**Kick-off memo: twin-disc window cleaning robot with a water spray**

People in flats can't safely reach the outside of their windows. We want a household robot that stands on two round turning mops, wets the pane and wipes it, working from one side of the glass. We plan 50,000 a year.

**Use**
- Vertical panes, framed and frameless, wet with water and mild detergent.
- It carries 60 ml (60 g) of water.
- If the mains fail, it must stay on the glass for 20 minutes.
- The user takes the cloths off by hand for washing, without tools.
- It must recognise frames and open glass edges.

**Limits**
- At most 310 x 160 mm on the glass, because small casements are part of the market. At most 90 mm high, to pass behind shutters and railings.
- At most 1.3 kg without water, so that it can be held to the pane with one hand.

**Given interfaces**
- Our 24 V, 3 A adapter (72 W), with a 5 m lead of 3.4 mm diameter.
- Our 3 mm safety rope, tied on by the user. A fall can put 800 N on its attachment.
- Our infrared remote control.
- Any lithium cells must meet IEC 62133-2.

**Cost**
Factory cost at most 45 euros, without adapter, rope and remote.

**Making**
We are a small-appliance maker with our own assembly lines and moulding hall. Our usual suppliers cover die casting, sheet metal, extrusions, turned and milled parts, powder metal, springs, rubber, foam, textiles, blow moulding, thermoforming, circuit boards, motors and batteries.

Please come back with a layout, the sizing behind it, and an open list of what is not yet proven.

## Design

## What keeps it on the glass

At the mass limit, with a full tank, the robot weighs (1.3 + 0.06) x 9.81 = 13.3 N. I assume a friction of 0.45 for damp cloth. One pad alone should be able to carry that, which takes 13.3 / 0.45 = 30 N of pressing force.

A pad of 140 mm seals on a land of about 63.5 mm radius, or 12,700 mm². At 3,000 Pa that gives 38 N a pad, so 3,000 Pa is the aim. Tipping matters little: 13.3 N acting 45 mm from the glass pulls on the upper pad with 13.3 x 45 / 138 = 4.3 N.

Turning is harder. When one pad grips and the body lies level, the weight exerts 13.3 x 0.069 = 0.92 N m about it. The pad resists with 0.7 N m if the pressure is even (0.45 x 38 x 0.042) and 1.1 N m if the land carries it all. The wiping pad's friction turns the body about as hard as the grip can hold, so that pad has to spin in the sense whose friction opposes the weight. With the body upright the weight doesn't help, and the grip has nothing to spare. It must also carry the 13.3 N, so by this sum it slips: a driven shutter in the duct must throttle the wiping pad's suction, by an amount still to be worked out for each angle. This needs a test on wet glass. The model below still lacks this shutter and the second barometer, second receiver and stronger rope pin asked for further on; all hold up its release.

## Two discs, one fan between them

The disc axes are 138 mm apart. The 140 mm pads therefore press their pile together, while the hard rings inside them stay 6 mm apart. The fan stands in the middle, and a flat duct joins it to both discs.

| Choice | Taken | Set aside | Why |
|---|---|---|---|
| Suction | one fan, shared duct | one fan per pad | a second fan motor, driver and impeller strain the 45 euros more than a shutter with its small drive |
| Fan motor | brushless, 24 mm can | brushed 385 size | its face is at 50.3 mm, so a 90 mm cover leaves 37.7 mm; the 385 takes 39.8 mm |
| Disc drive | worm and one gear pair, motor lying flat | three gear pairs, motor upright | each pair would need 5.4:1, and no worm friction would help to hold the body |
| Spray | driven piezo mesh | pressure jet | a jet fed at 40 ml/min empties 60 ml in 1.5 minutes |

The shared duct has a price: a pad that runs over an open edge weakens both. A barometer on the duct uses that same pressure loss to find the edge. Each branch needs its own, so that the shutter can close off the leaking pad before the other loses its grip. A place for the upper one has to be worked out, since the tank fills the matching spot on the deck. The pad left holding spends 13.3 of its 0.45 x 38 = 17 N on the weight, which leaves about 0.7 x √(1 - (13.3 / 17)²) = 0.4 N m against turning. So until the edges are known the controller keeps the body within 20° of upright, where the weight turns it with 0.92 x sin 20° = 0.3 N m. Motor current and a gyro find frames. The gyro drifts, so its chip also holds an accelerometer, which tells the controller where upright is.

## Air through a wet cloth

Air passes through the cloth, the wheel's windows, a grille and the duct to the impeller. It leaves by thirty slots in one side grip. The blades reach 34.4 mm radius, so at 20,000 rpm they run at 72 m/s. Half of 1.2 x 72² is about 3,100 Pa. That half is a guess, before losses in cloth and duct, so the 3,000 Pa aren't shown: the fan must be measured behind wet cloths, and run faster or get a larger impeller if it falls short.

A soft foam ring with a slick polyester face seals each turning wheel against the base. A 1.5 mm weep hole drains each well. Sealed bearings keep the damp air out of the gearboxes.

## Turning a pad that is sucked down

At a friction of 0.63, with all the force on the land, wiping takes 0.63 x 38 x 0.0635 = 1.5 N m. A one-start worm on 35 teeth, then 13 teeth on 58, makes 156:1. A 16 mNm motor gives 0.016 x 156 x 0.6 = 1.5 N m, and 2.1 N m at its current limit; without load the disc turns at 70 rpm. The wheel seal's drag adds about 0.05 N m, so at the highest friction the rated torque falls short, and the shutter must throttle the wiping pad for the motor's sake too.

The output gear's teeth carry 2.1 / 0.0232 = 91 N at the peak. On 8 mm width and module 0.8 that is about 91 / (8 x 0.8 x 0.4) = 36 MPa, which calls for glass-filled nylon.

A shaft with 8 mm journals runs in two 688 bearings, with the gear between them. Flats on the shaft drive a steel hub in the wheel. A 683 bearing on the worm's tip takes thrust both ways. Both drives are the same set of pieces, turned half a turn, and have brushed motors without encoders. That saves tools and money.

## Wetting the gap between the mops

One nozzle sits in each notch at the waist, tilted 35° outward, so its axis meets the glass 65 mm from the centreline. A small pump sends water past both meshes and back to the tank, which carries air away. The tank's outlet is in its lower end wall as the robot hangs. With the body level and the outlet's side up, most of the water lies below it, so spraying must wait or the outlet must move.

## Materials and processes

At 50,000 a year, moulds pay for nearly all the structure.

| Pieces | Material | Process, and what it asks |
|---|---|---|
| Top cover | ABS | injection moulded; a slide forms the vents |
| Base plate | ABS | injection moulded round the steel rope pin |
| Duct deck, gear covers, fan housing | ABS | injection moulded; draft, rounded inside corners, crush ribs in bearing seats |
| Tank, lid, nozzle pods, retainers | ABS | injection moulded, then welded |
| Wheel | acetal | moulded round its hub |
| Pad ring | PP | moulded; six snap tongues 1.1 mm thick |
| Impeller, shroud, output gear | PA6-GF30 | moulded; impeller and shroud welded |
| Worm wheel | acetal | moulded on the pinion, teeth hobbed |
| Pinion, wheel hub | sintered steel, sintered stainless | pressed; constant section |
| Worm, impeller hub | brass C360 | turned in one chucking |
| Output shaft | stainless 303 | turned, flats milled |
| Motor plate | galvanised steel | stamped |
| Nozzle seat, filler cap, button | silicone | compression moulded |
| Gaskets, wheel seals, battery tape | foam | die cut |
| Seal face | PET | die cut |
| Pads | microfibre fabric | cut, gathered by an elastic hem |
| Three boards | FR4 | reflowed, varnished against damp |

Motors, bearings, pump, atomisers, hoses and screws are bought. So is the battery pack, with its protection board, so that its supplier can certify it.

## Power, and losing it

While cleaning, the fan takes 1.5 A, the wiping disc 0.9, the pivoting disc 0.35, and spray and logic 0.15: in all 2.9 A. The controller slows the discs before 3 A.

On the battery the controller first brings a pad over an open edge back onto the pane at 3,000 Pa, since one pad at 2,000 Pa holds only 25 x 0.45 = 11 N. For this the fan and a disc motor at its 1.2 A limit draw 1.5 x 24 / 14.8 + 1.2 = 3.6 A. A 3 A fuse could blow at that, so the pack has one of 5 A, and cells rated for 4 A. Then the discs stop, the shutter opens to both pads and the fan holds 2,000 Pa. Both pads then resist 2 x 25 x 0.45 = 23 N of sliding, against 13.3 N. Twenty minutes take an estimated 10.2 Wh. Cells of 0.8 Ah would hold 4 x 3.7 x 0.8 = 11.8 Wh, too little once they have lost 14%. The pack therefore has 1 Ah cells, which hold 14.8 Wh when new and still 11.8 Wh at 80%.

## The rope

The rope loops round a 4 mm pin in a niche at the lower end. The pin is 20 mm long and the niche 9 mm wide, so 800 N press 800 / (11 x 4) = 18 MPa on its seats. They bend the pin with 400 x (7.25 - 0.75) = 2,600 N mm, or 410 MPa. Soft 304 yields near 210 MPa, so the pin must be thicker or hard drawn. The niche's walls rise inside the cover and bear under its shoulder, which stops the seats from tipping.

## Leads, assembly and service

No wire crosses a turning joint. The supply lead has a spare loop inside, so that it can be plugged in with the cover lying beside the base. The pump's plug doesn't fit the motor sockets.

1. Screw the deck to the base over its gasket.
2. Build and close both gearboxes, then add the fan unit.
3. Fit nozzles, tank, pump and hoses.
4. Fit boards and battery.
5. Close the cover with eight screws from below, and push in the filler cap.
6. Fit seals, wheels and pads.

For service, the pads come off first, since they hide four of the cover's screws.

## Check against the brief

| Target | Verdict |
|---|---|
| 310 x 160 x 90 mm | met: 278 x 140 x 80 mm |
| 1.3 kg dry | estimated 1.14 kg without the shutter; to be weighed |
| 60 ml | met: about 62 ml brimful, so little spare |
| Wetting, with mild detergent | to be tested: spray rate, clogging of the meshes, and stress cracking of the ABS, which would call for another resin |
| 24 V, 72 W | estimated 2.9 A of the 3 A, to which the shutter's drive adds; the controller's limit is to be tested |
| Hold on wet vertical glass | not met until the shutter is in, then to be tested; turning about one pad is the weak point |
| 20 minutes without mains | to be tested, also with a pack aged to 80%, whose 11.8 Wh leave 1.6 Wh to spare |
| 800 N on the rope | not met with a pin of soft 304; seats 18 MPa; stronger pin, base and cover to be drop tested |
| Cloths off by hand | to be tested; about 30 N estimated |
| Frames and open edges | frames to be tested; open edges not met, and unsafe until the shutter and second barometer are in, and even then one pad can't hold a level body's 0.92 N m besides its weight, so the 20° limit must be tested too |
| Remote control | not met from indoors: receiver sits behind the silicone button, facing away from the room, so a second must face the glass; its place has to be worked out, as pads and nozzle pods hide nearly all of the underside; range to be tested |
| IEC 62133-2 | to be shown by the pack's supplier |
| 50,000 a year | served by moulded, sintered, stamped and die-cut pieces |
| 45 euros | not costed, so a priced parts list is due before release; one fan, brushed disc motors, no encoders and shared drive pieces serve it, the shutter's drive, second barometer, second receiver and 1 Ah cells add to it |

There is no brake. The worm's 7.2° lead locks only above a friction of about 0.12, which grease may undercut, and a shorted motor slows the body but can't stop it. That also needs a test with well-greased gears; if the body creeps, the controller must hold it with motor current.

design.py (build123d, millimetres) builds the pieces and their assembly, and ends with product, the parts list, where each made piece names the folder of its shop programs. Its other words: bodies: what moves as one, the first standing still; joins: how the copies of a body hold; joints: a tree, each at 0 in the pose drawn; couples: gears, screws, belts and cables; cables: drawn only; order: each copy with the way it comes from, and how far; show: about six seconds of the product at work; stands: false if it is held, hung or bolted down; mounted: what a wall, door or bench holds; yearly: how many are made in a year; spec: the ratings, loads, sizes and flows of such a product; drives: what moves each axis; tools: tool points with their payload. Part 1 of 3:

FILE: design.py
"""Twin-disc window cleaning robot with a water spray.

Pieces are built in the body's frame: X along the body, Y across it, Z away from the glass, which lies at Z = 0.
Pieces of a disc and its drive have their origin on that disc's axis. UPRIGHT stands the robot on end, as it hangs on a pane.
"""

import functools
import math

from build123d import *


# ---- Main sizes
DISC_X = 69  # each disc's axis from the middle
PAD_R = 70
HEIGHT = 80
DRAFT = 1
SHUT_OFF = 3  # lean of faces where the halves of a mould meet
WALL = 2
THIN = 1.6  # walls of the inner mouldings
INSIDE_R, THIN_R, ROOT_R = WALL / 2, THIN / 2, WALL / 4  # inside corners of walls, of thin walls, and roots of ribs and bosses

# ---- Shell
BASE_Z = 22  # underside
FLOOR_Z = BASE_Z + WALL
SEAM_Z = 29
BASE_EDGE_R = 2
BASE_WALL, LIP_INSET, LIP_H, LIP_PLAY = 2.4, 1.2, 2, 0.15  # half lap above the seam
SHELL_X, SHELL_Y = 125.5, 64  # half length and half width at the seam
SIDE_R, CORNER_R, END_R = 1000, 42, 100
SIDE = [(SEAM_Z, 0, 0), (34, 0.2, 0), (39, 0.4, 0.4), (44, 0.7, 2.8), (49, 1.2, 7.6), (54, 2, 10.8), (59, 3.1, 12.1), (64, 4.5, 12.1), (69, 6, 11.5), (75, 7.8, 10.6), (81, 9.6, 9.7)]  # height, lean, depth of the grip
ARCH_LONG, ARCH_CROSS, SHOULDER_R = 385, 190, 6
VENT_L, VENT_W, VENT_SLANT, VENT_PITCH, VENT_COUNT = 5.8, 2, 36, 5.9, 10
VENT_ROWS = (55.5, 61.7, 67.9)
SHELL_SCREWS = [(a * x, b * y) for x, y in ((24, 55.5), (103.5, 45.5)) for a in (1, -1) for b in (1, -1)]
SCREW_WELL_D = 6
LABEL, LABEL_DEEP = (33, 60), 0.3  # recess for the rating label
BUTTON_X, BUTTON_SIZE, BUTTON_R, BUTTON_PROUD = 71, 22, 5, 0.6
FILLER_X, FILLER_SIZE, FILLER_R, FILLER_PROUD = 103.5, (22, 26), 5, 1.8
FILLER_SUNK = 2.2  # floor of the cap's pocket under the top
NAIL_W, NAIL_GAP = 10, 2.6  # notch beside the cap, and under its lip
NECK_GASKET_D, NECK_GASKET_T, NECK_SQUEEZE = 19, 3, 1
CORD_X, CORD_D = -110, 3.4
BUSH_D, BUSH_FLATS, BUSH_HEAD_D, BUSH_SEAT_Z = 7, 5.6, 9, 62  # strain relief in a hole with two flats
ANCHOR_X, ANCHOR_D, ANCHOR_L = -119.5, 4, 20  # the safety rope is looped round this pin; the 800 N of a fall press 18 MPa on its seats
NICHE_X, NICHE_W, NICHE_Z = -113.4, 9, 35  # back and width of the rope's niche, and top of its mouth, which also drains the shell
NICHE_TOP_Z, NICHE_LEAN = 53, 5  # its walls rise inside the cover's end and lean with it; in a fall they bear under its shoulder, so that the pin's seats can't tip

# ---- Screws in plastic: pilot hole, clearance hole, boss
PILOT, CLEAR, BOSS = 2.3, 3.2, 6.2  # 2.9 mm tapping screws
SMALL_PILOT, SMALL_CLEAR, SMALL_BOSS = 1.7, 2.5, 4.8  # 2.2 mm tapping screws

# ---- Pad, ring and wheel
CLOTH, LAND = 4, 0.4  # microfibre with its pile; the sealing land under the ring's rim stands so far proud of the wiping face
PAD_EDGE_R = 6.5
HEM_T, PAD_TOP_Z = 2, 14.8
RING_SEAT_Z, RING_BORE_R, COLLAR_R, COLLAR_Z = 13.6, 42.6, 48.9, 19.4
RING_FINS, FIN_T, RING_CONE = 24, 1.4, 17.3
WHEEL_R, WHEEL_TOP_Z, WHEEL_FACE_Z = 46, 20.5, 9.5
WINDOW_R = (19.5, 30)  # air windows of the wheel and of the grille behind it
WHEEL_RIBS, RIB_T, RIB_R, RIB_Z = 12, 1.9, 42.2, CLOTH + LAND
RIM_GASKET_T, RIM_SQUEEZE = 1.5, 0.5
SHELF_Z, SHELF_NOTCH = RING_SEAT_Z - RIM_GASKET_T + RIM_SQUEEZE, (1, 7)  # the ring's shelf seals on the wheel's gasket
LUGS, LUG_ARC, LUG_H, CATCH_Z = 6, 29, 1.2, 18.3
TONGUE_W, TONGUE_T, TONGUE_ROOT_R, SLIT_W, BARB = 6, 1.1, 0.4, 1.2, 0.55  # the ring comes off with about 30 N
FACE_HOLE_R, FACE_HOLE_D = 7, 1.5
HUB_D, HUB_TOP_Z, HUB_HEX = 17.6, 19.8, 12
RING_PLAY = 0.25
SEAL_R, SEAL_T, SEAL_SQUEEZE, SEAL_FACE_T = (31.5, 34.5), 3, 0.7, 0.25  # soft foam under a slick film: about 5 N, and 0.05 N m of drag
WELL_Z = RING_SEAT_Z + WALL + SEAL_FACE_T + SEAL_T - SEAL_SQUEEZE  # underside of the wells in the base
WELL_R, WEEP_D = 37, 1.5
GRILLE_BARS = (-5, -30, -55, -80, -105, 150, 60)  # degrees from the body's end

# ---- Duct deck and fan
GASKET_T, GASKET_SQUEEZE = 1.5, 0.5
DECK_Z = FLOOR_Z + GASKET_T - GASKET_SQUEEZE
DECK_TOP_Z = DECK_Z + WALL
DECK_R = 42
DECK_SCREWS = [(14 * math.cos(math.radians(a)), 14 * math.sin(math.radians(a))) for a in (0, 120, 240)]
DUCT_HALF, DUCT_END = 25, 44.5
FAN_FLOOR_Z, FAN_R, FAN_FLAT, FAN_ROOF_Z, FAN_MOTOR_Z = 32, 39.2, 34.5, 47.3, 50.3
FAN_SCREWS = [(a * 22.5, b * 36.8) for a in (1, -1) for b in (1, -1)]
INLET_R, OUTLET_W, OUTLET_H = 13.5, 32, 12
IMPELLER_R, BLADES, BLADE_T, BLADE_Z, BLADE_H, IMPELLER_T = 35, 11, 1.3, 35.7, 7, 1.4  # the tips run at 72 m/s, which 3,000 Pa takes
PLATE_RIM_R = IMPELLER_R + 0.4  # back plate and shroud reach past the blades and the radii at their roots
TRIM_R, TRIM_H = (31.5, 34), 0.6  # rim on the impeller's back, which the balancer mills away where it is heavy
INSERT_R, INSERT_L, INSERT_GROOVE = 2.75, 8, (4.7, 2)  # brass hub of the impeller; diameter and width of its groove
FAN_CAN_D, FAN_CAN_L, FAN_BOSS_D, FAN_SHAFT_D, FAN_HOLES = 35.8, 24, 13, 25.4 / 8, 25  # 36 mm motor face: boss 13, two M3 holes 25 apart
COOLING_R, COOLING_D, COOLING_ANGLES = 12, 4, (30, 150, 210, 330)  # the impeller's back draws air through the motor and these holes
FAN_RPM, FAN_LEADS_Z = 20000, 69

# ---- Disc drive
MODULE, PRESSURE_ANGLE, GEAR_BACKLASH, PINION_BACKLASH, WORM_BACKLASH = 0.8, 20, 0.18, 0.08, 0.09
GEAR_TEETH, PINION_TEETH, PINION_SHIFT, WORM_WHEEL_TEETH = 58, 13, 0.3, 35
WORM_PITCH_D, WORM_L, WORM_HUB = 6.4, 10, (4.3, 3)  # a slim worm slides slowly and loses little
LEAD_ANGLE = math.degrees(math.asin(MODULE / WORM_PITCH_D))
WORM_LEAD = math.pi * MODULE / math.cos(math.radians(LEAD_ANGLE))
RATIO = GEAR_TEETH / PINION_TEETH * WORM_WHEEL_TEETH
MOTOR_RPM, MOTOR_SHAFT_L, TAG_R = 11000, 18.5, 10
CLUSTER_ANGLE = 52
CLUSTER_X, CLUSTER_Y = (MODULE * (GEAR_TEETH + PINION_TEETH) / 2 * f(math.radians(CLUSTER_ANGLE)) for f in (math.cos, math.sin))
MOTOR_Y = CLUSTER_Y + (MODULE * WORM_WHEEL_TEETH / math.cos(math.radians(LEAD_ANGLE)) + WORM_PITCH_D) / 2
MOTOR_X = CLUSTER_X - 17  # the motor's face
SPLIT_Z = 42  # the worm's axis, where deck and gear cover meet
CAN_D, CAN_L, MOTOR_BOSS_D, MOTOR_SHAFT_D, MOTOR_HOLES = 27.7, 37.8, 10, 2.3, 16  # 385 frame: boss 10, two M2.5 holes 16 apart
PLATE_W, PLATE_H, PLATE_T = 25, 28, 1
GEAR_Z, GEAR_W, GEAR_HUB_Z, WORM_WHEEL_W = 28.4, 8, 37.4, 6
GEAR_ROOM_R, WHEEL_ROOM_R = 24.4, 15.6
BEARING_D, BEARING_BORE, BEARING_W, SEAT_LAND = 16, 8, 5, 2.8  # ball bearing 688
THRUST_D, THRUST_BORE, THRUST_W, THRUST_AT = 7, 3, 3, 7  # ball bearing 683 on the worm's tip, so far beyond the mesh
E_CLIP_D, E_CLIP_BORE, E_CLIP_T, WORM_TIP_L = 4.5, 1.9, 0.5, 1.4
CRUSH, CRUSH_RIB_D = 0.1, 1.4  # ribs in a moulded seat stand so far into the bearing or pin
LOWER_BEARING_Z, UPPER_BEARING_Z = DECK_TOP_Z - BEARING_W, 38.5
SHAFT_END_Z, SHAFT_D, WHEEL_FLATS, FLATS_PLAY, FLATS_TOP_Z = 12.5, 10, 5.9, 0.1, 20.5
SHAFT_GROOVE = (8.8, 2)  # diameter and width, in the knurled seat of the gear
PIN_D, PIN_L, PIN_Z = 4, 22, 23.6
CASE_SCREWS = [(-19.8, 19.8), (-19.8, -19.8), (19.8, -19.8), (13, 50)]
LID_Z, DOME_Z = SPLIT_Z + WALL, 47.4
HUMP_END = -24
SADDLES, SADDLE_T, SADDLE_TIGHT = (HUMP_END + 2.4, MOTOR_X - 2.4), 2.2, 0.1  # deck and gear cover close round the motor at two places, so tight on its diameter
POST_Z = 51  # posts on the gear cover carry the main board at one end, pump and tank at the other
PUMP_POSTS, BOARD_POSTS, TANK_POSTS = [(-16.5, 11.5), (-16.5, -11.5)], [(16, -11), (21, 12)], [(-11.5, -17.3)]

# ---- Spray
POD_Y, POD_R, POD_TIP_Z, POD_FACE_Z, POD_TILT = 49.4, 12, 12.5, 15.1, 20
POD_SCREWS, POD_EAR_R = [(13.7, 43), (-16, 50.5)], 4.3
POD_TAIL, POD_TAIL_T = [(0, 46.5), (-26.5, 46.5), (-26.5, 32.5), (8, 32.5), (16.4, 39.8)], 1  # thin inner part of the pod's flush plate
POD_GATE = (POD_SCREWS[0][0] + POD_EAR_R, POD_SCREWS[0][1])  # the base leaves room for its vestige
NOZZLE_Y, NOZZLE_Z, NOZZLE_TILT, NOZZLE_D = 51.3, 19.4, 35, 8
FUNNEL_D, FUNNEL_OUT = 12.4, 3.8  # the funnel's mouth, and how far outward it lies on the pod's face
ATOMISER_D, ATOMISER_T, SEAT_D, SEAT_LIP, SEAT_H = 13.8, 0.7, 15.8, 1, 2.9
POCKET_Y, POCKET_D, POCKET_TOP_Z, LEADS_Y = 50.2, 16.6, 29, 50.8
HOSE_D, HOSE_BORE, HOSE_BEND = 4.5, 2.5, 6.5
SPIGOT_D, SPIGOT_BORE, SPIGOT_L = 3.1, 1.2, 5.5
CLIP_W, CLIP_T = 3.5, 0.4
TANK_Z, TANK_RIM_Z, TANK_T = 27.3, 54.5, 1.4  # 60 ml under the rim
TANK_END_X, TANK_OUTLET, TANK_RETURN = 36, (-44, 33), (-36.5, 42.6)
NECK_X, NECK_D = 106, 10
PUMP_X, PUMP_IN_Z, PUMP_OUT_Z, CROSSING_X = 45, 51, 58, 27

# ---- Boards and battery
BOARD_T, BOARD_CORNER_R = 1.6, 2
MAIN_BOARD = (-104, -31, -22.5, 24.5)  # from and to along X, then along Y
MAIN_HOLES = [(-DISC_X - x, -y) for x, y in PUMP_POSTS + BOARD_POSTS]
SENSOR_BOARD, SENSOR_Z, TAP = (-110, -95.5, -4.5, 39), 33, (-102.5, 9)
SENSOR_HOLES = [(TAP[0], TAP[1] + side * 9.8) for side in (1, -1)]
TAP_MOUTH, MEMBRANE_D, MEMBRANE_T = (TAP[0] + 1.6, TAP[1]), 7, 0.3  # a membrane lets the duct's pressure into the tap, and no water
BUTTON_BOARD, BUTTON_BOARD_Z = (44, 87, -23.5, 23.5), 63.6
BUTTON_HOLES = [(BUTTON_X, 19.5), (BUTTON_X, -19.5)]  # in line with the key, so that a press doesn't tilt the board
SOCKETS = {  # middle of each socket's row of pins on the main board, the way of that row, and its pitch
    "supply": (-95.1, 18, 90, 3), "battery": (-65, 20.6, 0, 2.5), "fan": (-35.6, 0, 90, 2.5), "lower motor": (-35.4, -10.8, 90, 2), "upper motor": (-35.4, 10.8, 90, 2),
    "pump": (-35.4, 18.6, 90, 1.25), "left nozzle": (-35.6, -18.9, 0, 1.5), "right nozzle": (-41.6, -18.9, 0, 1.5), "button": (-53, 21.4, 0, 1.5), "sensor": (-101, 7.5, 90, 1.5)}
SENSOR_SOCKET_Y = 32.8
KEY_FLANGE, KEY_FLANGE_T, KEY_SQUEEZE, SWITCH_H = 30, 1.5, 0.3, 2.5
CELL_D, PACK_L, PACK_X, PACK_Y, TAPE_T = 14.2, 53, -68, 40.6, 1  # four 14500 cells in a square

UPRIGHT = Plane(origin=(0, 0, DISC_X + PAD_R), x_dir=(0, 0, 1), z_dir=(0, 1, 0)).location
DISCS = [Pos(DISC_X, 0), Rot(0, 0, 180) * Pos(DISC_X, 0)]
ANCHOR = Plane((ANCHOR_X, -ANCHOR_L / 2, SEAM_Z), x_dir=(1, 0, 0), z_dir=(0, 1, 0)).location
ON_END = (Align.CENTER, Align.CENTER, Align.MIN)
CUT = Mode.SUBTRACT


# ======================================================================= features that many pieces share
def slope(degrees):
    return math.tan(math.radians(degrees))


def polar(r, degrees):
    return r * math.cos(math.radians(degrees)), r * math.sin(math.radians(degrees))


def round_feature(spots, d, z0, z1, mode=Mode.ADD, draft=DRAFT):
    """Bosses or holes of diameter d at z0, which narrow toward z1 by the draft."""
    height = abs(z1 - z0)
    with Locations(*[Plane((x, y, z0), x_dir=(1, 0, 0), z_dir=(0, 0, z1 - z0)) for x, y in spots]):
        if draft:
            Cone(d / 2, d / 2 - height * slope(draft), height, align=ON_END, mode=mode)
        else:
            Cylinder(d / 2, height, align=ON_END, mode=mode)


def holes(spots, d, z0, z1):
    round_feature(spots, d, z0, z1, CUT, 0)


def pull(sketch, z0, z1, mode=Mode.ADD, draft=DRAFT):
    """Extrudes a sketch from z0 to z1; it narrows toward z1 by the draft."""
    faces = [Pos(0, 0, z0) * (face if face.normal_at().Z * (z1 - z0) > 0 else -face) for face in sketch.faces()]
    extrude(faces, amount=abs(z1 - z0), taper=draft, mode=mode)


def oblong(x0, x1, y0, y1, r=0.0):
    with BuildSketch() as sketch:
        with Locations(((x0 + x1) / 2, (y0 + y1) / 2)):
            RectangleRounded(abs(x1 - x0), abs(y1 - y0), r) if r else Rectangle(abs(x1 - x0), abs(y1 - y0))
    return sketch.sketch


def circle_at(x, y, r):
    with BuildSketch() as sketch:
        with Locations((x, y)):
            Circle(r)
    return sketch.sketch


def square(x, size, r):
    return oblong(x - size / 2, x + size / 2, -size / 2, size / 2, r)


def link(a, b, width):
    """A strip with round ends about two points."""
    with BuildSketch() as sketch:
        SlotCenterPoint(((a[0] + b[0]) / 2, (a[1] + b[1]) / 2), b, width)
    return sketch.sketch


def flatted(d, flats, turn=0):
    """A circle with two flats."""
    with BuildSketch() as sketch:
        with Locations(Rot(0, 0, turn + 90)):
            Circle(d / 2)
            Rectangle(flats, 2 * d, mode=Mode.INTERSECT)
    return sketch.sketch


def spokes(r0, r1, width, angles):
    with BuildSketch() as sketch:
        with Locations(*[Rot(0, 0, a) * Pos((r0 + r1) / 2, 0) for a in angles]):
            Rectangle(r1 - r0, width)
    return sketch.sketch


def turned(points, mode=Mode.ADD):
    """Revolves an outline of (radius, height) about Z."""
    with BuildSketch(Plane.XZ) as sketch:
        with BuildLine():
            Polyline(*points, close=True)
        make_face()
    revolve(sketch.sketch, Axis.Z, mode=mode)


def corner_arc(start, corner, end, r):
    """The arc of radius r that rounds the corner between two lines."""
    before, after = ((Vector(point) - Vector(corner)).normalized() for point in (start, end))
    half = before.get_angle(after) / 2
    return Bezier(Vector(corner) + before * r / slope(half), corner, Vector(corner) + after * r / slope(half), weights=[1, math.sin(math.radians(half)), 1])


def roots(part, z):
    """The inside corners in which walls, ribs and bosses rise from the floors, or hang from the roofs, at height z."""
    faces, corners = part.faces(), []
    for floor in faces.filter_by(Plane.XY).filter_by(lambda face: abs(face.center().Z - z) < 0.001):
        way = floor.normal_at().Z
        walls = {edge for face in faces if way * (face.center().Z - z) > 0.01 for edge in face.edges()}
        corners += [edge for edge in floor.edges() if edge in walls]
    return ShapeList(corners)


def round_notches(r):
    """Rounds every inside corner of the sketch in hand."""
    offset(amount=r)
    offset(amount=-r)


def rooted(standing, z, r=ROOT_R):
    """What stands on a floor at height z, with a radius round its foot."""
    with BuildPart() as part:
        add(standing)
        split(bisect_by=Plane.XY.offset(z))
        pull(square(0, 3 * SHELL_X, 0), z, z - 1, draft=0)
        fillet(roots(part, z), r)
        split(bisect_by=Plane.XY.offset(z))
    return part.part


def pocket_room(sketch, mouth_z, floor_z, r, draft=DRAFT):
    """The room of a pocket whose floor meets its walls in a radius."""
    with BuildPart() as part:
        pull(sketch, mouth_z, floor_z, draft=draft)
        fillet(part.edges().filter_by_position(Axis.Z, floor_z - 0.01, floor_z + 0.01), r)
    return part.part


def along_x(x0, x1, y, z, d, mode=Mode.ADD):
    with Locations(Plane((min(x0, x1), y, z), x_dir=(0, 0, -1), z_dir=(1, 0, 0))):
        Cylinder(d / 2, abs(x1 - x0), align=ON_END, mode=mode)


def dowel(d, length):
    with BuildPart() as part:
        turned([(0, 0), (d / 2 - 0.4, 0), (d / 2, 0.4), (d / 2, length - 0.4), (d / 2 - 0.4, length), (0, length)])
    return part.part


def flat_ring(inner_r, outer_r, thickness):
    with BuildPart() as part:
        with BuildSketch():
            Circle(outer_r)
            Circle(inner_r, mode=CUT)
        extrude(amount=thickness)
    return part.part


def every(count, first=0.0):
    return [first + 360 * k / count for k in range(count)]


def both_discs(spots):
    return [(end * (DISC_X + x), end * y) for end in (1, -1) for x, y in spots]


# ======================================================================= shell
def outline(inset=0.0, grip=None):
    """The shell's outline of tangent arcs, drawn in all round by inset and at the waist by grip."""
    side_centre, end_centre = Vector(0, SHELL_Y - SIDE_R), Vector(SHELL_X - END_R, 0)
    a, b, c = SIDE_R - CORNER_R, END_R - CORNER_R, (end_centre - side_centre).length
    corner = side_centre + (end_centre - side_centre).normalized().rotate(Axis.Z, -math.degrees(math.acos((a * a + c * c - b * b) / (2 * a * c)))) * a
    to_side, to_end = (corner - side_centre).normalized(), (corner - end_centre).normalized()
    on_side, on_corner, on_end = (corner + way * (CORNER_R - inset) for way in (to_side, (to_side + to_end).normalized(), to_end))

    def flank(x):
        return side_centre.Y + math.sqrt((SIDE_R - inset) ** 2 - x * x) - (grip or 0) * math.cos(math.pi / 2 * x / on_side.X) ** 2

    with BuildSketch() as sketch:
        with BuildLine():
            for turn in (1, -1):
                right, left = ([(turn * way * p.X, turn * p.Y) for p in (on_end, on_corner, on_side)] for way in (1, -1))
                ThreePointArc((right[0][0], -right[0][1]), (turn * (SHELL_X - inset), 0), right[0])
                ThreePointArc(*right)
                if grip is None:
                    ThreePointArc(right[2], (0, turn * flank(0)), left[2])
                else:
                    Spline([(turn * x, turn * flank(x)) for x in (on_side.X * (1 - k / 5) for k in range(11))], tangents=[(-turn * to_side.Y, way * turn * to_side.X) for way in (1, -1)])
                ThreePointArc(*left[::-1])
        make_face()
    return sketch.sketch


def top_z(x):
    """Height of the arched top on the middle line."""
    return HEIGHT - ARCH_LONG + math.sqrt(ARCH_LONG**2 - x**2)


@functools.cache
def crown(below=0.0):
    """All that lies under the arched top, or under a surface so far below it."""
    half, sweep = 75, 22
    edge = ARCH_LONG - below - half**2 / (2 * (ARCH_CROSS - below))
    with BuildPart() as part:
        with BuildSketch(Plane((0, 0, HEIGHT - ARCH_LONG), x_dir=(0, 1, 0), z_dir=(1, 0, slope(sweep)))):
            with BuildLine():
                Bezier((-half, edge), (0, 2 * (ARCH_LONG - below) - edge), (half, edge))
                Polyline((half, edge), (half, ARCH_LONG - HEIGHT), (-half, ARCH_LONG - HEIGHT), (-half, edge))
            make_face()
        revolve(axis=Axis((0, 0, HEIGHT - ARCH_LONG), (0, 1, 0)), revolution_arc=2 * sweep)
    return part.part


@functools.cache
def skin(inside=0.0):
    """The cover's outer body, or the room so far inside it. The grips' shelves lean, so the room's sections lie lower."""
    with BuildPart() as part:
        loft([Pos(0, 0, z - 0.55 * inside) * outline(lean + inside, grip) for z, lean, grip in SIDE])
        add(crown(inside), mode=Mode.INTERSECT)
        fillet(part.faces().sort_by(Axis.Z)[-1].edges(), SHOULDER_R - inside)
    return part.part


def filler_outline(more=0.0):
    return oblong(FILLER_X - FILLER_SIZE[0] / 2 - more, FILLER_X + FILLER_SIZE[0] / 2 + more, -FILLER_SIZE[1] / 2 - more, FILLER_SIZE[1] / 2 + more, FILLER_R + more)


def nail_notch(start, more=0.0):
    return oblong(FILLER_X - NAIL_W / 2 - more, FILLER_X + NAIL_W / 2 + more, start, FILLER_SIZE[1] / 2 + NAIL_GAP + more, 2 + more)


@functools.cache
def vent_pins():
    """Thirty slanted slots through the right grip, which make a lattice of diamonds; the left grip is plain."""
    with BuildPart() as part:
        with BuildSketch(Plane.XZ.offset(-40)):
            for row, z in enumerate(VENT_ROWS):
                for k in range(VENT_COUNT):
                    with Locations(((k - (VENT_COUNT - 1) / 2) * VENT_PITCH, z)):
                        SlotOverall(VENT_L, VENT_W, rotation=90 + VENT_SLANT * (-1) ** (row + k))
        extrude(amount=-26)
    return part.part


@functools.cache
def cover_openings():
    """Button window, pocket and hole for the filler, seat for the cord's bush."""
    with BuildPart() as pocket:
        pull(filler_outline(0.4) + nail_notch(0, 0.4), HEIGHT - 8, SEAM_Z)
        add(crown(FILLER_SUNK), mode=CUT)
    with BuildPart() as part:
        add(pocket.part)
        round_feature([(NECK_X, 0)], NECK_D + 2 * TANK_T + 1.2, HEIGHT - 9, TANK_RIM_Z)
        pull(square(BUTTON_X, BUTTON_SIZE + 0.6, BUTTON_R + 0.3), HEIGHT, BUTTON_BOARD_Z + 2, draft=0)
        round_feature([(CORD_X, 0)], BUSH_HEAD_D + 0.6, BUSH_SEAT_Z + 6, BUSH_SEAT_Z)
        pull(Pos(CORD_X, 0) * flatted(BUSH_D, BUSH_FLATS), BUSH_SEAT_Z, BUSH_SEAT_Z - WALL - 1, draft=0)
    return part.part


@functools.cache
def cover_fittings():
    """Bosses, collars and ribs inside the cover"""
    key_seat = BUTTON_BOARD_Z + BOARD_T + KEY_FLANGE_T - KEY_SQUEEZE
    with BuildPart() as pocket:
        pull(filler_outline(2.2) + nail_notch(0, 2.2), HEIGHT - 8, SEAM_Z)
        add(crown(FILLER_SUNK + 1.8), mode=CUT)
    with BuildPart() as part:
        round_feature(SHELL_SCREWS, BOSS + 0.4, 66, SEAM_Z, draft=0.5)
        for x, y in SHELL_SCREWS:
            out = (0, math.copysign(7, y)) if abs(x) < DISC_X else (math.copysign(4, x), math.copysign(5.5, y))
            pull(link((x, y), (x + out[0], y + out[1]), 1.9), 66, SEAM_Z + LIP_H + 0.5, draft=0.5)
        pull(square(BUTTON_X, KEY_FLANGE, BUTTON_R + 4), HEIGHT, key_seat)
        pull(square(BUTTON_X, KEY_FLANGE - 3.6, BUTTON_R + 2.2), key_seat, HEIGHT, CUT)
        round_feature(BUTTON_HOLES, SMALL_BOSS + 0.4, HEIGHT, BUTTON_BOARD_Z + BOARD_T)
        add(pocket.part)
        round_feature([(NECK_X, 0)], NECK_GASKET_D - 0.4, top_z(NECK_X), TANK_RIM_Z + TANK_T + NECK_GASKET_T - NECK_SQUEEZE)  # presses the neck's gasket
        round_feature([(CORD_X, 0)], BUSH_HEAD_D + 4.4, BUSH_SEAT_Z + 6, BUSH_SEAT_Z - WALL)
        round_feature([(0, 0)], FAN_CAN_D + 9, HEIGHT, HEIGHT - 8)  # collar round the fan motor
        round_feature([(0, 0)], FAN_CAN_D + 6.4, HEIGHT - 8, HEIGHT, CUT)
        for x in (PACK_X - 14, PACK_X - 2):  # ribs that keep the battery down
            pull(oblong(x - 0.7, x + 0.7, PACK_Y - 5, PACK_Y + 5), 72, DECK_TOP_Z + TAPE_T + 2 * CELL_D + 0.5, draft=0.5)
        add(skin(WALL / 2), mode=Mode.INTERSECT)
        for x, y in SHELL_SCREWS:
            round_feature([(x, y)], PILOT + 0.15, SEAM_Z - 1, SEAM_Z + (15 if abs(x) < DISC_X else 22), CUT, 0.6)
    return part.part


def cover_rebate():
    with BuildPart() as part:
        pull(outline(LIP_INSET - LIP_PLAY - 0.05), SEAM_Z - 1.5, SEAM_Z + LIP_H + 0.2, draft=2)
        pull(oblong(-SHELL_X - 1, ANCHOR_X, -NICHE_W / 2 - 0.3, NICHE_W / 2 + 0.3), SEAM_Z - 1, NICHE_Z, draft=SHUT_OFF)
    return part.part


def button_pilots():
    with BuildPart() as part:
        round_feature(BUTTON_HOLES, SMALL_PILOT + 0.1, BUTTON_BOARD_Z, BUTTON_BOARD_Z + 7.1, draft=0.6)
    return part.part


def make_top_cover():
    with BuildPart() as part:
        add(skin())
        add(skin(WALL), mode=CUT)
        add(cover_rebate(), mode=CUT)
        add(cover_fittings())
        add([cover_openings(), button_pilots(), vent_pins()], mode=CUT)
    return part.part


def pod_outline(side, more=0.0):
    """The thick part of the nozzle pod's flush plate: the barrel, and an ear for each screw."""
    with BuildSketch() as sketch:
        with Locations((0, side * POD_Y)):
            Circle(POD_R + more)
        for x, y in POD_SCREWS:
            add(link((0, side * POD_Y), (x, side * y), 2 * (POD_EAR_R + more)))
    return sketch.sketch


def pod_tail(side, more=0.0):
    with BuildSketch() as sketch:
        Polygon(*[(x, side * y) for x, y in POD_TAIL[::side]], align=None)
        if more:
            offset(amount=more)
    return sketch.sketch


def well():
    """The dish that sinks from the base into a wheel: seal face, grille and the bosses for the deck."""
    bore, side, brim, floor = HUB_D / 2 + 1.5, WELL_R + WALL, WELL_R + 2 * WALL, WELL_Z + WALL
    with BuildPart() as part:
        with BuildSketch(Plane.XZ):
            with BuildLine():
                edge = corner_arc((bore, WELL_Z), (side - 0.1, WELL_Z), (side, BASE_Z), BASE_EDGE_R)
                root = corner_arc((side - 0.1, WELL_Z), (side, BASE_Z), (brim, BASE_Z), INSIDE_R)
                inside = corner_arc((WELL_R, FLOOR_Z), (WELL_R - 0.1, floor), (bore, floor), INSIDE_R)
                Line(edge @ 1, root @ 0)
                Polyline(root @ 1, (brim, BASE_Z), (brim, FLOOR_Z), (WELL_R, FLOOR_Z), inside @ 0)
                Polyline(inside @ 1, (bore, floor), (bore, WELL_Z), edge @ 0)
            make_face()
        revolve(axis=Axis.Z)
        round_feature(DECK_SCREWS, BOSS, floor, DECK_TOP_Z)
        fillet(roots(part, floor).filter_by(lambda foot: foot.length < 4 * BOSS), ROOT_R)
        turned([(WINDOW_R[0], WELL_Z), (WINDOW_R[1], WELL_Z), (WINDOW_R[1], WELL_Z + WALL), (WINDOW_R[0], WELL_Z + WALL)], CUT)
        pull(spokes(WINDOW_R[0] - 1.5, WINDOW_R[1] + 2, 2.6, GRILLE_BARS), WELL_Z, WELL_Z + 3, draft=0)
        holes(DECK_SCREWS, PILOT, DECK_TOP_Z, WELL_Z + WALL)
    return part.part


def base_fittings():
    """What stands on the base's floor"""
    with BuildPart() as bosses:
        round_feature(SHELL_SCREWS, SCREW_WELL_D + 3.4, FLOOR_Z - 1, SEAM_Z)
    with BuildPart() as beds:  # for the nozzle pods
        for side in (1, -1):
            pull(pod_outline(side, 1.9), FLOOR_Z - 1, FLOOR_Z + WALL, draft=0)
            round_feature([(x, side * y) for x, y in POD_SCREWS], BOSS - 0.4, FLOOR_Z + WALL, FLOOR_Z + 8)
        fillet(roots(beds, FLOOR_Z + WALL), ROOT_R)
    with BuildPart() as ribs:
        for x in (PACK_X - 15, PACK_X, PACK_X + 15):  # ribs under the outer half of the battery
            pull(oblong(x - 0.7, x + 0.7, DECK_R + 1, PACK_Y + CELL_D - 1), FLOOR_Z, DECK_TOP_Z, draft=0)
        for end in (1, -1):  # stops at the battery's ends
            x = PACK_X + end * (PACK_L / 2 + 1.2)
            pull(oblong(x - 0.8, x + 0.8, PACK_Y - 1, PACK_Y + 10), FLOOR_Z, SEAM_Z + 5, draft=0.6)
    with BuildPart() as niche:
        pull(oblong(ANCHOR_X - 3.4, NICHE_X + THIN, -NICHE_W / 2 - BASE_WALL, NICHE_W / 2 + BASE_WALL), FLOOR_Z - 1, NICHE_TOP_Z, draft=0.6)  # walls of the rope's niche, and the seats of its pin
        pull(oblong(ANCHOR_X - 3.4, ANCHOR_X + 3.8, -ANCHOR_L / 2 - THIN, ANCHOR_L / 2 + THIN), FLOOR_Z - 1, SEAM_Z + 4, draft=0.6)
        pull(oblong(-SHELL_X, ANCHOR_X, -ANCHOR_L / 2 - THIN, ANCHOR_L / 2 + THIN), FLOOR_Z - 1, SEAM_Z + LIP_H, draft=0.6)
        fillet(niche.edges().filter_by(Edge.is_interior).filter_by_position(Axis.X, ANCHOR_X - 1, NICHE_X), INSIDE_R)
    with BuildPart() as room:  # inside the lip, and above it inside the cover
        pull(outline(LIP_INSET + 0.3), SEAM_Z + LIP_H, FLOOR_Z - 2)
        pull(outline(WALL + 0.3), SEAM_Z + LIP_H, NICHE_TOP_Z, draft=NICHE_LEAN)
    with BuildPart() as part:
        add([rooted(bosses.part, FLOOR_Z), rooted(beds.part, FLOOR_Z), rooted(ribs.part, FLOOR_Z), rooted(niche.part, FLOOR_Z, INSIDE_R)])
        add(room.part, mode=Mode.INTERSECT)
    return part.part


def base_openings():
    with BuildPart() as part:
        round_feature(SHELL_SCREWS, SCREW_WELL_D + 0.1, BASE_Z - 1, SEAM_Z - WALL)
        round_feature(SHELL_SCREWS, CLEAR, SEAM_Z - WALL, SEAM_Z, draft=0)
        round_feature([(DISC_X, 0), (-DISC_X, 0)], 2 * WELL_R + WALL, BASE_Z - 1, FLOOR_Z + 1, draft=0)
        for side in (1, -1):
            pull(pod_outline(side, 0.2), BASE_Z - 1, FLOOR_Z, draft=0)
            pull(pod_tail(side, 0.2), BASE_Z - 1, BASE_Z + POD_TAIL_T, draft=0)
            pull(link(*[(POD_GATE[0], side * POD_GATE[1] + dy) for dy in (-1, 1)], 1.6), BASE_Z - 1, FLOOR_Z, draft=0)
            round_feature([(x, side * y) for x, y in POD_SCREWS], 2.1, FLOOR_Z, FLOOR_Z + 6.6, draft=0)
            round_feature([(0, side * POCKET_Y)], POCKET_D + 3.6, FLOOR_Z, FLOOR_Z + WALL, draft=0)
        pull(oblong(-LABEL[0] / 2, LABEL[0] / 2, -LABEL[1] / 2, LABEL[1] / 2, 1), BASE_Z - 1, BASE_Z + LABEL_DEEP, draft=0)
        niche, reach = oblong(-SHELL_X - 1, NICHE_X, -NICHE_W / 2, NICHE_W / 2, 1), 7.5
        for way in (1, -1):
            pull(niche, SEAM_Z + way * reach, SEAM_Z)
        pull(niche, SEAM_Z + reach, NICHE_TOP_Z, draft=-0.6)
    return part.part


def make_base_plate():
    with BuildPart() as part:
        pull(outline(), SEAM_Z, BASE_Z, draft=3)
        fillet(part.faces().sort_by(Axis.Z)[0].edges(), BASE_EDGE_R)
        pull(outline(LIP_INSET), SEAM_Z, SEAM_Z + LIP_H, draft=2)
        add(pocket_room(outline(BASE_WALL - 0.1, grip=0), SEAM_Z + LIP_H, FLOOR_Z, INSIDE_R, 3), mode=CUT)
        add(base_fittings())
        add(base_openings(), mode=CUT)
        with Locations(*DISCS):
            add(well())
        holes([(end * DISC_X - WELL_R + 1.1, 0) for end in (1, -1)], WEEP_D, WELL_Z, WELL_Z + WALL)  # water leaves each well at its lowest point
        add(ANCHOR * dowel(ANCHOR_D, ANCHOR_L), mode=CUT)
    return part.part


def make_button():
    """A silicone key: its flange is clamped between cover and board, and a thin web lets it move."""
    board = BUTTON_BOARD_Z + BOARD_T
    with BuildPart() as hollow:
        pull(square(BUTTON_X, BUTTON_SIZE - 3.2, BUTTON_R - 1.6), board, HEIGHT)
        add(crown(1.8 - BUTTON_PROUD), mode=Mode.INTERSECT)
        pull(square(BUTTON_X, KEY_FLANGE - 4.4, BUTTON_R + 1.8), board, board + KEY_FLANGE_T - 0.7, draft=0)
        round_feature([(BUTTON_X, 0)], 4.4, HEIGHT, board + SWITCH_H + 0.3, CUT)
    with BuildPart() as part:
        pull(square(BUTTON_X, BUTTON_SIZE + 0.1, BUTTON_R), board + 1, HEIGHT)
        add(crown(-BUTTON_PROUD), mode=Mode.INTERSECT)
        fillet(part.faces().sort_by(Axis.Z)[-1].edges(), 0.6)
        pull(square(BUTTON_X, KEY_FLANGE, BUTTON_R + 4), board, board + KEY_FLANGE_T, draft=0)
        add(hollow.part, mode=CUT)
    return part.part


def make_filler_cap():
    """A fingernail lifts it by the lip at its side."""
    with BuildPart() as under_lip:
        pull(nail_notch(FILLER_SIZE[1] / 2 - NAIL_GAP), TANK_RIM_Z, HEIGHT)
        add(crown(-0.2), mode=Mode.INTERSECT)
    with BuildPart() as part:
        pull(filler_outline(), SEAM_Z, HEIGHT, draft=0)
        add(crown(-FILLER_PROUD), mode=Mode.INTERSECT)
        fillet(part.faces().sort_by(Axis.Z)[-1].edges(), 1)
        add([crown(FILLER_SUNK), under_lip.part], mode=CUT)
        # Hollow plug, free in the tank's neck but for a short bead that is 0.3 tight a side
        shank, bead, tip, root = NECK_D / 2 - 0.1, NECK_D / 2 + 0.35, TANK_RIM_Z + 1.6, top_z(NECK_X) - 0.2
        with BuildSketch(Plane.XZ):
            Polygon(*[(NECK_X + r, z) for r, z in ((shank - 1.4, root), (shank - 1.4, tip), (shank - 0.2, tip), (bead, tip + 1.2), (bead, tip + 2.4), (shank, tip + 3.2), (shank, root))], align=None)
        revolve(axis=Axis((NECK_X, 0, 0), (0, 0, 1)))
        round_feature([(NECK_X, 0)], 2, root - 3, root + 2.6, CUT, 7.5)  # a pinhole lets air in as water is drawn, and keeps water in
    return part.part


def make_neck_gasket():
    """Keeps what is spilt at filling out of the shell"""
    return flat_ring(NECK_D / 2 + TANK_T + 0.1, NECK_GASKET_D / 2, NECK_GASKET_T)


# ======================================================================= pad, ring and wheel
def ring_back(r):
    """Height of the ring's conical back."""
    return RING_SEAT_Z - (r - COLLAR_R) * slope(RING_CONE)


FLANGE_R = COLLAR_R + (RING_SEAT_Z - SHELF_Z) / slope(RING_CONE)  # the back is flat from here to the collar
RIM = (PAD_R - PAD_EDGE_R, PAD_EDGE_R)  # centre of the pad's rounded edge


def on_rim(r, degrees):
    return RIM[0] + polar(r, degrees)[0], RIM[1] + polar(r, degrees)[1]


def gathering():
    """Three points of the arc in which the pad's edge is drawn in and rolls up off the ring."""
    r = CLOTH + 0.1
    centre = Vector(COLLAR_R + (RING_SEAT_Z + r / math.cos(math.radians(RING_CONE)) - PAD_TOP_Z) / slope(RING_CONE), PAD_TOP_Z)
    return [centre + Vector(polar(r, a)) for a in (180, 220, 270 - RING_CONE)]


def pad_face(under=0.0):
    """The line of the pad's show side from its middle round the rim, or the line so far under it."""
    r, top = PAD_EDGE_R - under, 90 - RING_CONE
    with BuildLine() as line:
        Polyline((0, LAND + under), (RIM[0] - 2.5, LAND + under), on_rim(r, -90))
        ThreePointArc(on_rim(r, -90), on_rim(r, 0), on_rim(r, top))
        Line(on_rim(r, top), gathering()[2] if under else (on_rim(r, top)[0] - (PAD_TOP_Z - on_rim(r, top)[1]) / slope(RING_CONE), PAD_TOP_Z))
    return line.wire()


def make_pad():
    """Pile cloth that lets air through."""
    outside, inside, edge = pad_face(), pad_face(CLOTH), gathering()
    with BuildPart() as part:
        with BuildSketch(Plane.XZ):
            with BuildLine():
                add([outside, inside])
                Line(outside @ 0, inside @ 0)
                Line(outside @ 1, edge[0])
                ThreePointArc(*edge)
            make_face()
        revolve(axis=Axis.Z)
    return part.part


def make_pad_hem():
    """The elastic binding that draws the pad's edge in round the collar."""
    up = Vector(0, HEM_T / math.cos(math.radians(RING_CONE)))
    inner, outer = (Vector(r, ring_back(r)) for r in (COLLAR_R + 0.1, gathering()[1].X + 0.5))
    with BuildPart() as part:
        turned([(inner.X, SHELF_Z), (FLANGE_R, SHELF_Z), outer, outer + up, inner + up])
        add(make_pad(), mode=CUT)
    return part.part


def tongue(pocket):
    """A snap tongue with a rounded root; its barb lets go on a 45 degree ramp."""
    tip, back, r = WHEEL_R + LUG_H - BARB, pocket + TONGUE_T, TONGUE_ROOT_R
    arc = math.degrees((TONGUE_W + SLIT_W / 2) / pocket)
    with BuildPart() as part:
        with BuildSketch(Plane.XZ.rotated((0, 0, -arc / 2))):
            with BuildLine():
                RadiusArc((pocket - r, SHELF_Z), (pocket, SHELF_Z + r), -r)
                Polyline((pocket, SHELF_Z + r), (pocket + 0.05, CATCH_Z - RING_PLAY - 0.05), (tip, CATCH_Z + BARB), (tip, CATCH_Z + BARB + 0.3), (pocket, WHEEL_TOP_Z), (back - 0.25, WHEEL_TOP_Z), (back, SHELF_Z + r))
                RadiusArc((back, SHELF_Z + r), (back + r, SHELF_Z), -r)
                Line((back + r, SHELF_Z), (pocket - r, SHELF_Z))
            make_face()
        revolve(axis=Axis.Z, revolution_arc=arc)
    return part.part


def make_pad_ring():
    rim, top, under = PAD_EDGE_R - CLOTH, 90 - RING_CONE, SHELF_Z - THIN
    bore, pocket = WHEEL_R + RING_PLAY, WHEEL_R + LUG_H + RING_PLAY
    with BuildPart() as lug_room:
        with BuildSketch(Plane.XZ.rotated((0, 0, -LUG_ARC / 2 - 0.4))):
            Polygon((bore - 1, SHELF_Z), (pocket, SHELF_Z), (pocket + 0.1, WHEEL_TOP_Z), (bore - 1, WHEEL_TOP_Z), align=None)
        revolve(axis=Axis.Z, revolution_arc=LUG_ARC + 0.8)
        pull(oblong(bore, COLLAR_R + 1, -(TONGUE_W + SLIT_W) / 2, (TONGUE_W + SLIT_W) / 2), SHELF_Z, WHEEL_TOP_Z, draft=0)
        pull(oblong(RING_BORE_R - 1, RING_BORE_R + SHELF_NOTCH[0], -SHELF_NOTCH[1] / 2, SHELF_NOTCH[1] / 2), CLOTH, SHELF_Z)
    with BuildPart() as crest:
        with BuildSketch(Plane.XZ.rotated((0, 0, -LUG_ARC / 2 - 0.4))):
            Polygon((pocket - 0.5, COLLAR_Z), (COLLAR_R - 0.1, COLLAR_Z), (COLLAR_R - 0.12, WHEEL_TOP_Z), (pocket - 0.5, WHEEL_TOP_Z), align=None)
        revolve(axis=Axis.Z, revolution_arc=LUG_ARC + 0.8)
    with BuildPart() as fins:
        pull(spokes(RING_BORE_R + 0.4, RIM[0] + 1, FIN_T, every(RING_FINS)), SHELF_Z, CLOTH)
        turned([(0, RIB_Z), (RIM[0] + 0.8, RIB_Z), (RIM[0] + 0.8, ring_back(RIM[0] + 0.8) - 0.8), (FLANGE_R, SHELF_Z - 0.8), (0, SHELF_Z - 0.8)], Mode.INTERSECT)
    with BuildPart() as part:
        with BuildSketch(Plane.XZ):
            with BuildLine():
                Polyline(on_rim(rim, top), (FLANGE_R, SHELF_Z), (COLLAR_R, SHELF_Z), (COLLAR_R - 0.1, COLLAR_Z), (bore + 0.6, COLLAR_Z), (bore + 0.1, COLLAR_Z - 0.8), (bore, SHELF_Z), (RING_BORE_R, SHELF_Z),
                         (RING_BORE_R, under), (FLANGE_R - 0.3, under), (RIM[0] + 0.2, ring_back(RIM[0]) - THIN - 0.1), (RIM[0] + 0.3, CLOTH), (RIM[0] + 0.9, CLOTH), on_rim(rim, -55))
                ThreePointArc(on_rim(rim, -55), on_rim(rim, 0), on_rim(rim, top))
            make_face()
        revolve(axis=Axis.Z)
        add(fins.part)
        with PolarLocations(0, LUGS):
            add(crest.part)
            add(lug_room.part, mode=CUT)
            add(tongue(pocket))
        # A slit on both sides of each tongue; the shelf under them is unbroken, since it seals on the wheel's gasket
        with BuildSketch(Plane.XY.offset(WHEEL_TOP_Z)):
            with PolarLocations(pocket, LUGS), GridLocations(0, TONGUE_W + SLIT_W - 0.1, 1, 2):
                Rectangle(5, SLIT_W + 0.1)
        extrude(amount=SHELF_Z - WHEEL_TOP_Z, taper=0.6, mode=CUT)
    return part.part


def wheel_hub_section():
    with BuildSketch() as sketch:
        RegularPolygon(HUB_HEX / 2, 6, major_radius=False)
        fillet(sketch.vertices(), 1)
    return sketch.sketch


def make_wheel_hub():
    """Sintered and moulded in: the shaft's flats drive steel, and the hexagon spreads the torque into the wheel"""
    with BuildPart() as part:
        pull(wheel_hub_section(), SHAFT_END_Z, HUB_TOP_Z, draft=0)
        pull(flatted(BEARING_BORE + 0.05, WHEEL_FLATS + FLATS_PLAY), SHAFT_END_Z, HUB_TOP_Z, CUT, 0)
    return part.part

def make_wheel():
    back, disc_back = RING_SEAT_Z + WALL, WHEEL_FACE_Z + WALL
    with BuildPart() as ribs:
        pull(spokes(8, RIB_R + 0.2, RIB_T + 0.2, every(WHEEL_RIBS)), back, CLOTH)
        turned([(8.5, WHEEL_FACE_Z), (17, CLOTH + 0.8), (RIB_R - 7, CLOTH + 0.8), (RIB_R - 6, RIB_Z), (WHEEL_R, RIB_Z), (WHEEL_R, back), (WINDOW_R[1], back), (WINDOW_R[0], disc_back), (8.5, disc_back)], Mode.INTERSECT)
    with BuildPart() as gussets:  # behind the hub
        pull(spokes(HUB_D / 2 - 1, 15, 1.5, every(4)), disc_back, back)
    with BuildPart() as lug:
        with BuildSketch(Plane.XZ.rotated((0, 0, -LUG_ARC / 2))):
            Polygon((WHEEL_R - 1, RING_SEAT_Z), (WHEEL_R + LUG_H - 0.4, RING_SEAT_Z), (WHEEL_R + LUG_H, RING_SEAT_Z + 0.6), (WHEEL_R + LUG_H - 0.1, WHEEL_TOP_Z), (WHEEL_R - 1, WHEEL_TOP_Z), align=None)
        revolve(axis=Axis.Z, revolution_arc=LUG_ARC)
        pull(oblong(WHEEL_R - 2, WHEEL_R + 3, -TONGUE_W / 2 - 0.8, TONGUE_W / 2 + 0.8), WHEEL_TOP_Z, CATCH_Z, CUT, 0)  # the ring's barb hooks in here
    with BuildPart() as part:
        turned([(WINDOW_R[1], RING_SEAT_Z), (RIB_R - 1.5, RING_SEAT_Z), (RIB_R - 1.3, RING_SEAT_Z - 1.5), (RIB_R - 0.3, RING_SEAT_Z - 1.5), (RIB_R - 0.1, RING_SEAT_Z), (WHEEL_R - 0.4, RING_SEAT_Z), (WHEEL_R, RING_SEAT_Z + 0.6),
                (WHEEL_R - 0.1, WHEEL_TOP_Z), (WHEEL_R - 1.7, WHEEL_TOP_Z), (WHEEL_R - 1.8, back), (WINDOW_R[1], back)])
        turned([(0, WHEEL_FACE_Z), (WINDOW_R[0], WHEEL_FACE_Z), (WINDOW_R[0], disc_back), (HUB_D / 2 + 0.1, disc_back), (HUB_D / 2 - 0.05, HUB_TOP_Z), (0, HUB_TOP_Z)])
        fillet(roots(part, back) + roots(part, disc_back), INSIDE_R)
        add(ribs.part)
        fillet(roots(part, WHEEL_FACE_Z) + roots(part, RING_SEAT_Z).filter_by(lambda edge: math.hypot((edge @ 0.5).X, (edge @ 0.5).Y) < RIB_R - 1), ROOT_R)  # the gasket's seat stays square
        with PolarLocations(0, LUGS):
            add(lug.part)
        add(rooted(gussets.part, disc_back))
        pull(wheel_hub_section(), HUB_TOP_Z, SHAFT_END_Z, CUT, 0)
        holes([(0, 0)], 3.3, WHEEL_FACE_Z, SHAFT_END_Z)
        holes([(0, 0)], 6.6, WHEEL_FACE_Z, SHAFT_END_Z - WALL)
        holes([polar(FACE_HOLE_R, a) for a in every(4, 45)], FACE_HOLE_D, WHEEL_FACE_Z, disc_back)
    return part.part


def make_rim_gasket():
    """Grey foam on the wheel's rim and lugs, stretched round the hoop at the ribs' ends."""
    edge = WHEEL_R - 0.4
    with BuildSketch() as lugs:
        with PolarLocations(0, LUGS):
            Polygon(polar(edge - 2, -LUG_ARC / 2), polar(2 * edge, -LUG_ARC / 2), polar(2 * edge, LUG_ARC / 2), polar(edge - 2, LUG_ARC / 2), align=None)
        Circle(edge + LUG_H, mode=Mode.INTERSECT)
    with BuildPart() as part:
        with BuildSketch():
            Circle(edge)
            add(lugs.sketch)
            Circle(RIB_R - 0.3, mode=CUT)
        extrude(amount=RIM_GASKET_T)
    return part.part


def make_wheel_seal():
    return flat_ring(*SEAL_R, SEAL_T)


def make_seal_face():
    return flat_ring(*SEAL_R, SEAL_FACE_T)


# ======================================================================= gears and shafts
def tooth_outline(teeth, backlash, shift=0.0, helix=0.0, first=0.0):
    """Involute teeth, each flank drawn as an arc; the first tooth points along the angle first."""
    cos_helix = math.cos(math.radians(helix))
    pitch_r, alpha = MODULE * teeth / 2 / cos_helix, math.atan(slope(PRESSURE_ANGLE) / cos_helix)
    base_r, tip_r, root_r = pitch_r * math.cos(alpha), pitch_r + MODULE * (1 + shift), pitch_r - MODULE * (1.25 - shift)
    thick = (MODULE * (math.pi / 2 + 2 * shift * slope(PRESSURE_ANGLE)) - backlash) / cos_helix

    def half_angle(r):
        roll = math.acos(min(base_r / r, 1))
        return math.degrees(thick / 2 / pitch_r + math.tan(alpha) - alpha - math.tan(roll) + roll)

    radii = (root_r, (root_r + tip_r) / 2, tip_r)
    with BuildSketch() as sketch:
        with BuildLine():
            for a in every(teeth, first):
                ThreePointArc(*[polar(r, a - half_angle(r)) for r in radii])
                ThreePointArc(*[polar(tip_r, a + k * half_angle(tip_r)) for k in (-1, 0, 1)])
                ThreePointArc(*[polar(r, a + half_angle(r)) for r in radii[::-1]])
                Line(polar(root_r, a + half_angle(root_r)), polar(root_r, a + 360 / teeth - half_angle(root_r)))
        make_face()
    return sketch.sketch


def make_output_gear():
    """Moulded on the knurl and groove of its shaft."""
    top, rim_r, hub_r = GEAR_Z + GEAR_W, 19.9, SHAFT_D / 2 + 2.2
    with BuildPart() as part:
        pull(tooth_outline(GEAR_TEETH, GEAR_BACKLASH, -PINION_SHIFT, first=CLUSTER_ANGLE + 180 / GEAR_TEETH), GEAR_Z, top, draft=0)
        turned([(hub_r, GEAR_Z), (rim_r, GEAR_Z), (rim_r - 0.1, top - 3.8), (hub_r + 0.1, top - 3.8)], CUT)
        turned([(hub_r, top), (rim_r, top), (rim_r - 0.1, top - 1.4), (hub_r + 0.1, top - 1.4)], CUT)
        pull(spokes(hub_r - 0.5, rim_r + 0.5, 1.5, every(6)), top - 1.4, top, draft=0)
        round_feature([(0, 0)], 2 * hub_r, top, GEAR_HUB_Z, draft=0)
        add(make_output_shaft(), mode=CUT)
    return part.part


WORM_WHEEL_R = MODULE * WORM_WHEEL_TEETH / 2 / math.cos(math.radians(LEAD_ANGLE))
WORM_WHEEL_PHASE = 90 + 180 / WORM_WHEEL_TEETH  # a gap faces the worm
CLUSTER_Z, CLUSTER_TOP_Z, CLUSTER_BORE = GEAR_Z - 0.4, SPLIT_Z + 0.5, PIN_D + 0.1
CLUSTER_HUB_R, CLUSTER_HUB_Z = 8, GEAR_Z + GEAR_W + 1  # clear of the gear at the end play of both


def pinion_outline():
    return tooth_outline(PINION_TEETH, PINION_BACKLASH, PINION_SHIFT, first=CLUSTER_ANGLE + 180)


def make_pinion():
    """Sintered and soaked in oil, so that it runs on its pin; its upper teeth key it in the worm wheel."""
    with BuildPart() as part:
        pull(pinion_outline(), CLUSTER_Z, CLUSTER_TOP_Z, draft=0)
        holes([(0, 0)], CLUSTER_BORE, CLUSTER_Z, CLUSTER_TOP_Z)
    return part.part


def cluster_gear(hobbed):
    """The worm wheel is moulded on the pinion, and its helical teeth are hobbed afterwards."""
    low, high = SPLIT_Z - WORM_WHEEL_W / 2, SPLIT_Z + WORM_WHEEL_W / 2
    twist = math.degrees(WORM_WHEEL_W / 2 * slope(LEAD_ANGLE) / WORM_WHEEL_R)
    with BuildPart() as part:
        if hobbed:
            loft([Pos(0, 0, z) * tooth_outline(WORM_WHEEL_TEETH, WORM_BACKLASH, helix=LEAD_ANGLE, first=WORM_WHEEL_PHASE + turn) for z, turn in ((low, -twist), (high, twist))], ruled=True)
        else:
            round_feature([(0, 0)], 2 * (WORM_WHEEL_R + MODULE) + 0.04, high, low, draft=0.6)
        round_feature([(0, 0)], 2 * CLUSTER_HUB_R, low, CLUSTER_HUB_Z)
        turned([(0, high), (0, SPLIT_Z), (CLUSTER_HUB_R - 0.2, SPLIT_Z), (CLUSTER_HUB_R, low + 2.2), (11, low + 2.2), (11.1, high)], CUT)
        pull(pinion_outline(), CLUSTER_HUB_Z, SPLIT_Z, CUT, 0)
    return part.part


def make_cluster_gear():
    return cluster_gear(hobbed=True)


WORM_OUTER_R, WORM_ROOT_R = WORM_PITCH_D / 2 + MODULE, WORM_PITCH_D / 2 - 1.25 * MODULE
WORM_GAP = WORM_LEAD / 2 - 2.5 * MODULE * slope(PRESSURE_ANGLE)  # width of the groove at its root
WORM_END, WORM_SHOULDER_D = -WORM_L / 2 - WORM_HUB[1], 4.2
WORM_BORE, WORM_PILOT_D, WORM_DRILL_D = MOTOR_SHAFT_D - 0.02, 2.4, 2.1  # the hub's bore is free, and guides the motor's shaft into the press
WORM_REAMED_TO, WORM_DRILLED_TO = 2.2, 3
CLIP_AT, CLIP_GROOVE_W = THRUST_AT + THRUST_W, E_CLIP_T + 0.05


def make_worm():
    """One start, right-handed, along Z; a tooth points along +X at z = 0. A shoulder and an E-clip pass its thrust to the bearing on its tip."""
    flank, journal, neck, tip = WORM_OUTER_R + 0.2 - WORM_ROOT_R, THRUST_BORE / 2, E_CLIP_BORE / 2, CLIP_AT + WORM_TIP_L
    pilot, bore, drill = WORM_PILOT_D / 2, WORM_BORE / 2, WORM_DRILL_D / 2
    with BuildPart() as groove:
        with BuildSketch(Plane.XZ):
            Polygon(*[(WORM_ROOT_R + out, way * (WORM_GAP / 2 + out * slope(PRESSURE_ANGLE))) for out, way in ((0, -1), (flank, -1), (flank, 1), (0, 1))], align=None)
        with BuildLine():
            Helix(WORM_LEAD, WORM_LEAD, WORM_PITCH_D / 2)
        sweep(is_frenet=True)
    with BuildPart() as part:
        with Locations(Rot(0, 0, 45)):
            Cylinder(WORM_OUTER_R, WORM_L)
        for turn in range(-3, 2):
            with Locations((0, 0, (turn + 0.5) * WORM_LEAD)):
                add(groove.part, mode=CUT)
        round_feature([(0, 0)], WORM_HUB[0], -WORM_L / 2, WORM_END, draft=0)
        turned([(0, WORM_L / 2), (WORM_SHOULDER_D / 2, WORM_L / 2), (WORM_SHOULDER_D / 2, THRUST_AT), (journal, THRUST_AT), (journal, CLIP_AT), (neck, CLIP_AT), (neck, CLIP_AT + CLIP_GROOVE_W),
                (journal, CLIP_AT + CLIP_GROOVE_W), (journal, tip - 0.2), (journal - 0.2, tip), (0, tip)])
        turned([(0, WORM_END), (pilot, WORM_END), (pilot, -WORM_L / 2), (bore, (pilot - bore) / slope(59) - WORM_L / 2), (bore, WORM_REAMED_TO), (drill, WORM_REAMED_TO),
                (drill, WORM_DRILLED_TO), (0, WORM_DRILLED_TO + drill / slope(59))], CUT)
    return part.part


SHAFT_TOP_Z = UPPER_BEARING_Z + BEARING_W
SHAFT_SHOULDER_Z = UPPER_BEARING_Z - 0.3  # end play
SHAFT_GROOVE_Z = GEAR_Z + (GEAR_W - SHAFT_GROOVE[1]) / 2
SHAFT_CHAMFER, SHAFT_THREAD_L, SHAFT_DRILL_L = 0.4, 7.5, 10
